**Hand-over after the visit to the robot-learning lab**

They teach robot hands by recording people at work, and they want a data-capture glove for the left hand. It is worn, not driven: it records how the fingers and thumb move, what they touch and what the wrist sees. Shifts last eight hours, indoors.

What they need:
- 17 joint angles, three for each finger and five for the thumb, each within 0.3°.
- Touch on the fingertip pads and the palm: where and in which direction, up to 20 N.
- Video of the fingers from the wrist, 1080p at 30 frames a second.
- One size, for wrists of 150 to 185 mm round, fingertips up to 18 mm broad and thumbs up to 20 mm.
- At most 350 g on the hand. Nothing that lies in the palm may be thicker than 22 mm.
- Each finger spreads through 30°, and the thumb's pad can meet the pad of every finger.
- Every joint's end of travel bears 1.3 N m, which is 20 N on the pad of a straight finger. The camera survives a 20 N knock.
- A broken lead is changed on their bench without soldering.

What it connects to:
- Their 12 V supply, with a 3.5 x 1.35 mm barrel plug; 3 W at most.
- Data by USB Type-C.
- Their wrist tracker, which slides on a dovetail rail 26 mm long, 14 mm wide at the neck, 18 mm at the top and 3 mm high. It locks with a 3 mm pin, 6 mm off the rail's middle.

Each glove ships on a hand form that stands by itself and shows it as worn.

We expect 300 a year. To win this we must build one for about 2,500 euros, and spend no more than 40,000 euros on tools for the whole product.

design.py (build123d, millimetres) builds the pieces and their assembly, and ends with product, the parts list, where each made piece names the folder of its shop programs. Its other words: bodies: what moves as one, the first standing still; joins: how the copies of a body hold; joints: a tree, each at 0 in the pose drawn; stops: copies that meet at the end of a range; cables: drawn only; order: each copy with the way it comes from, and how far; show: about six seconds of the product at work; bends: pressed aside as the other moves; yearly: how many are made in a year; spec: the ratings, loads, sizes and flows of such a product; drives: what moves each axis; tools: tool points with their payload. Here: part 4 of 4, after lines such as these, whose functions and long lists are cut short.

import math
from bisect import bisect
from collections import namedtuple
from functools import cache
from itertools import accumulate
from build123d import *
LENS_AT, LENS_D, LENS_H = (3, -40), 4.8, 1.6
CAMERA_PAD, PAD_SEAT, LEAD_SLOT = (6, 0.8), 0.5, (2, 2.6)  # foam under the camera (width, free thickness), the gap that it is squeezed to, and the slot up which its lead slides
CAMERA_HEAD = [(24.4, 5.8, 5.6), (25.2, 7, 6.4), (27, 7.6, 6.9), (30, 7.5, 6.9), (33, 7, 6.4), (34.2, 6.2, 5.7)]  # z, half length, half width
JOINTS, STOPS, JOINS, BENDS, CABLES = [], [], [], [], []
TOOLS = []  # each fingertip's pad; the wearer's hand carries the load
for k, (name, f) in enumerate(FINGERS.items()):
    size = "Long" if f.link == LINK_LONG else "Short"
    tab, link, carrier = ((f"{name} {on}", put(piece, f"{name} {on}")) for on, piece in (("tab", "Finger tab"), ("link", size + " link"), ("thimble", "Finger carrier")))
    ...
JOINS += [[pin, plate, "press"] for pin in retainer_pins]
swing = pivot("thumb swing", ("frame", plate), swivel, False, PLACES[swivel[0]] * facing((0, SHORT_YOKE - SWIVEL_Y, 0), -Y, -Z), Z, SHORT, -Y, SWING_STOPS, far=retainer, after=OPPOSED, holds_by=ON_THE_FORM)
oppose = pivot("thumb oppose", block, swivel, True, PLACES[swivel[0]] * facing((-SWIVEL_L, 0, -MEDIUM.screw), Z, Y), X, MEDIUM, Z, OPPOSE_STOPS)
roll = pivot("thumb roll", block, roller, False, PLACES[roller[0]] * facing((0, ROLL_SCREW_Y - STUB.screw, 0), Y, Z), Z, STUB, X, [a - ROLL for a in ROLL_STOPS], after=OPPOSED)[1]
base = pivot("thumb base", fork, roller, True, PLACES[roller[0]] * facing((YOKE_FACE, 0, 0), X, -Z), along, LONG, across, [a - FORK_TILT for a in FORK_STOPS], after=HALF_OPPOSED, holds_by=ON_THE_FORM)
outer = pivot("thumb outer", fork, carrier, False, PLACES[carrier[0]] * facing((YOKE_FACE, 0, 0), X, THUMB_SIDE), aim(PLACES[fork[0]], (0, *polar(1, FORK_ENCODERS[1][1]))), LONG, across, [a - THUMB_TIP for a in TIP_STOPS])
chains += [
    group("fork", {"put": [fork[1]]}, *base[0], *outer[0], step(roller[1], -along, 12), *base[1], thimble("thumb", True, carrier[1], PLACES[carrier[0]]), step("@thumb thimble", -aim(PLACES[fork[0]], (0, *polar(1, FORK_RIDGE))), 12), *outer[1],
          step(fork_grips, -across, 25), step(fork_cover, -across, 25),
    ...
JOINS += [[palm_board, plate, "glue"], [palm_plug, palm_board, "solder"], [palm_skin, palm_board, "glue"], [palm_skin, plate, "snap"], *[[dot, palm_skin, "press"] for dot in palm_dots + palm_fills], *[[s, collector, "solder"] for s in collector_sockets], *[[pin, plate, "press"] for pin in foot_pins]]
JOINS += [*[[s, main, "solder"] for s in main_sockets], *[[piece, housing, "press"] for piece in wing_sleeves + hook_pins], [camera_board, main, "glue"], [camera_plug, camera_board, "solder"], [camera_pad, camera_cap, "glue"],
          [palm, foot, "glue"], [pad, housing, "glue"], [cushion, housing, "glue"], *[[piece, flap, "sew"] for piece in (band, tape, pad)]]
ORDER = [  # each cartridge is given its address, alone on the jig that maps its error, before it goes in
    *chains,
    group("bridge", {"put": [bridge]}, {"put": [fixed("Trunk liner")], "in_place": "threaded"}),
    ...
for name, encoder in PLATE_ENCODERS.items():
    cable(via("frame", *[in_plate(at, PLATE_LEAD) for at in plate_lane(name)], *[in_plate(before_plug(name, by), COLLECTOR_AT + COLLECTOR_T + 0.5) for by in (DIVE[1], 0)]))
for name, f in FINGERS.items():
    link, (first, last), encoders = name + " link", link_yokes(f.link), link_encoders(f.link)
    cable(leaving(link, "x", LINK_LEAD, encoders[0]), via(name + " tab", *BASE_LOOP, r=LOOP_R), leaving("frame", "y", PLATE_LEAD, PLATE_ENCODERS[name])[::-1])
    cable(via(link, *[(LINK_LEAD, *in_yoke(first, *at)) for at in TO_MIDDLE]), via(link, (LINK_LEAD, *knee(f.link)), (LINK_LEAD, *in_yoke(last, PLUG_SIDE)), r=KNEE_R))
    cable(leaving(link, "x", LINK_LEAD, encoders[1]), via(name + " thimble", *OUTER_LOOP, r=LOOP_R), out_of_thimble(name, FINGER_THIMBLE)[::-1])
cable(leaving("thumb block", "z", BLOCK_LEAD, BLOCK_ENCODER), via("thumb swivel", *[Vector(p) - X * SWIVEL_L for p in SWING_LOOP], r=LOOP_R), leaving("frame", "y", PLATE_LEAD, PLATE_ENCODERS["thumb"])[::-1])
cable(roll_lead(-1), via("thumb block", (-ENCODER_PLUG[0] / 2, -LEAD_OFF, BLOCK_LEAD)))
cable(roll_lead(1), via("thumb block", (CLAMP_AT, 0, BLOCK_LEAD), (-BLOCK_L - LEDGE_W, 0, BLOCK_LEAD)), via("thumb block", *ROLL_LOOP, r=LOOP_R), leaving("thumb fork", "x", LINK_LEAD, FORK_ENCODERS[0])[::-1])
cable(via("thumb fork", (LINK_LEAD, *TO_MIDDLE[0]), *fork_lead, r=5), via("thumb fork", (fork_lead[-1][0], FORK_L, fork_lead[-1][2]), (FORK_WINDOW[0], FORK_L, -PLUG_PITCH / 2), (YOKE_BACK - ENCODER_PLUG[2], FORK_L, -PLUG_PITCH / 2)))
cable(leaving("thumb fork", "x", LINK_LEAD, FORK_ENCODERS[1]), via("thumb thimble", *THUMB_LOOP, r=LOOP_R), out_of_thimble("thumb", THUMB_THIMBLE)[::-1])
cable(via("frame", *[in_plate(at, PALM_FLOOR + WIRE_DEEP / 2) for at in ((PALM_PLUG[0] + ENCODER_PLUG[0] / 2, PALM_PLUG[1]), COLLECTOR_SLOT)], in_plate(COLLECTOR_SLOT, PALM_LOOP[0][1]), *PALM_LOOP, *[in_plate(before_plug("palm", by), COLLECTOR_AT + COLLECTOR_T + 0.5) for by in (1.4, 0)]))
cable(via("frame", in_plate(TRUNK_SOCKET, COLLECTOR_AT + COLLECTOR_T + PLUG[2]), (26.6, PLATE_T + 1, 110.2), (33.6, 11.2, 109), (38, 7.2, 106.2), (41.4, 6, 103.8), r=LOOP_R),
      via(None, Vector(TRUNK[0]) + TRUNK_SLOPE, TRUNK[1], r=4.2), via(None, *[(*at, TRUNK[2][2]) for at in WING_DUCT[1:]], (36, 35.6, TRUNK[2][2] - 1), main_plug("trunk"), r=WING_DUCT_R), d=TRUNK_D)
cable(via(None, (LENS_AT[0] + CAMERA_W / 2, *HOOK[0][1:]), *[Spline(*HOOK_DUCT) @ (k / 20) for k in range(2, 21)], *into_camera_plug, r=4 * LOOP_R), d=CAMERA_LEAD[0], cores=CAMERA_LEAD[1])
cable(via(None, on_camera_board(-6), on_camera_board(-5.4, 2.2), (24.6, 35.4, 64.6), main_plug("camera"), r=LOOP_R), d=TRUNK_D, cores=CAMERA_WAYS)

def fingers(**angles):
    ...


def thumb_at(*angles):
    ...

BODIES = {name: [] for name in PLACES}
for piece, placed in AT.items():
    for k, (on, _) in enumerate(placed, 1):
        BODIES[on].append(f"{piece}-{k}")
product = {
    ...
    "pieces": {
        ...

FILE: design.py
        "DC socket": {"bought": "DC barrel socket 3.5 x 1.35, 24 V 2 A", "material": "PA6", "finish": "black plastic", "grams": 0.7},
        "USB socket": {"bought": "USB Type-C socket, 16 pins, with through-hole legs", "material": "stainless steel 304", "finish": "stainless steel", "grams": 0.7},
        "Camera module": {"bought": "camera head 1080p 30 fps, global shutter, 160 deg lens, 0.25 W, with MIPI lead and plug", "material": "PC", "finish": "black plastic", "grams": 1.5},
        "Camera board": {"bought": "USB bridge module of the camera head, 5 V 0.6 W", "material": "FR4", "finish": "black plastic", "grams": 1.2},
        "Washer": {"bought": "ISO7089 M2", "finish": "blackened steel"},
        "Wing sleeve": {"bought": "spacer sleeve 2.2 x 3.2 x 4", "material": "stainless steel 303", "finish": "stainless steel"},
        "Hook tape": {"bought": "hook tape, 16 wide, cut", "material": "fabric", "finish": "#404040 fabric"},
        "Back cushion": {"bought": "open-cell foam pad, self-adhesive, die-cut", "material": "foam", "finish": "#404040 fabric"},
        "Camera pad": {"bought": f"foam tape {CAMERA_PAD[0]} x {CAMERA_PAD[0]} x {CAMERA_PAD[1]}", "material": "foam", "finish": "black rubber"},
        "Wire grip": {"bought": "strain-relief stop, moulded on its ready-made lead", "material": "TPU", "finish": "black rubber"},
        "Magnet plug": {"bought": "silicone cord 1.5, cut", "material": "silicone", "finish": "#464646 rubber"},
        "Trunk liner": {"bought": "silicone sleeving 2 x 3.2, cut", "material": "silicone", "finish": "black rubber"},
    },
    "drives": [],  # the wearer moves every joint
    "bodies": BODIES,
    "joins": JOINS,
    "joints": JOINTS,
    "stops": STOPS,  # each bears 1.3 N m, which is 20 N on a pad, on flat lands and through two bronze bushes
    "bends": BENDS,
    # Rails: 12 V 0.5 A from the DC socket, through a fuse and a diode; 5 V 1 A from a step-down converter, for the camera and the 3.3 V rail;
    # 3.3 V 0.6 A from a second step-down converter, for the controller, the hub and all sensors. The USB socket carries data only, so any port serves; a TVS array guards its pair.
    # Each digit has one four-wire I2C bus (3.3 V, 55 mA, AWG 36) from its two fingertip boards through the boards of its three or five encoders, in at one socket and out at the other, to a socket on the collector.
    # The palm board has a sixth bus. Each has a resettable fuse of 100 mA. On a bus the Hall chips answer from 0x0C up, set by their order code and two pins, and the encoders from 0x61 up.
    # The collector's switch puts the buses on the trunk (AWG 32), which runs inside the side bridge and the wing to the controller on the main board.
    "cables": CABLES,
    "order": ORDER,
    "tools": TOOLS,
    "spec": {"grams": 300 + 180, "volts": 12, "watts": 3,  # the glove, and an estimate for the display hand
             "loads": [{"on": "Camera arm-1", "newtons": 20, "way": [0, 0, -1], "at": [*LENS_AT, CAMERA_HEAD[-1][0]]},  # a knock
                       {"joint": "middle base", "newton_metres": 1.3}, {"joint": "thumb outer", "newton_metres": 0.9}]},  # 20 N on a pad, against a stop
    "show": [
        {"move": {"index spread": -8, "middle spread": -3, "ring spread": 4, "little spread": 8, **thumb_at(6, 10, 6, 4, -18)}, "seconds": 0.8},
        {"move": {**fingers(spread=0, base=32, outer=54), **thumb_at(0, 50, 1, -6, 14)}, "seconds": 1.5},
        {"move": {**fingers(base=0, outer=0), **thumb_at(0, 16, 0, -4, -8)}, "seconds": 1.2},
        {"move": {"index spread": -7, "index base": 43, "index outer": 54, "middle base": 12, "middle outer": 14, **thumb_at(0, 64, 2, -2, 16)}, "seconds": 1.3},
        {"move": {joint["name"]: 0 for joint in JOINTS}, "seconds": 1.2},
    ],
}
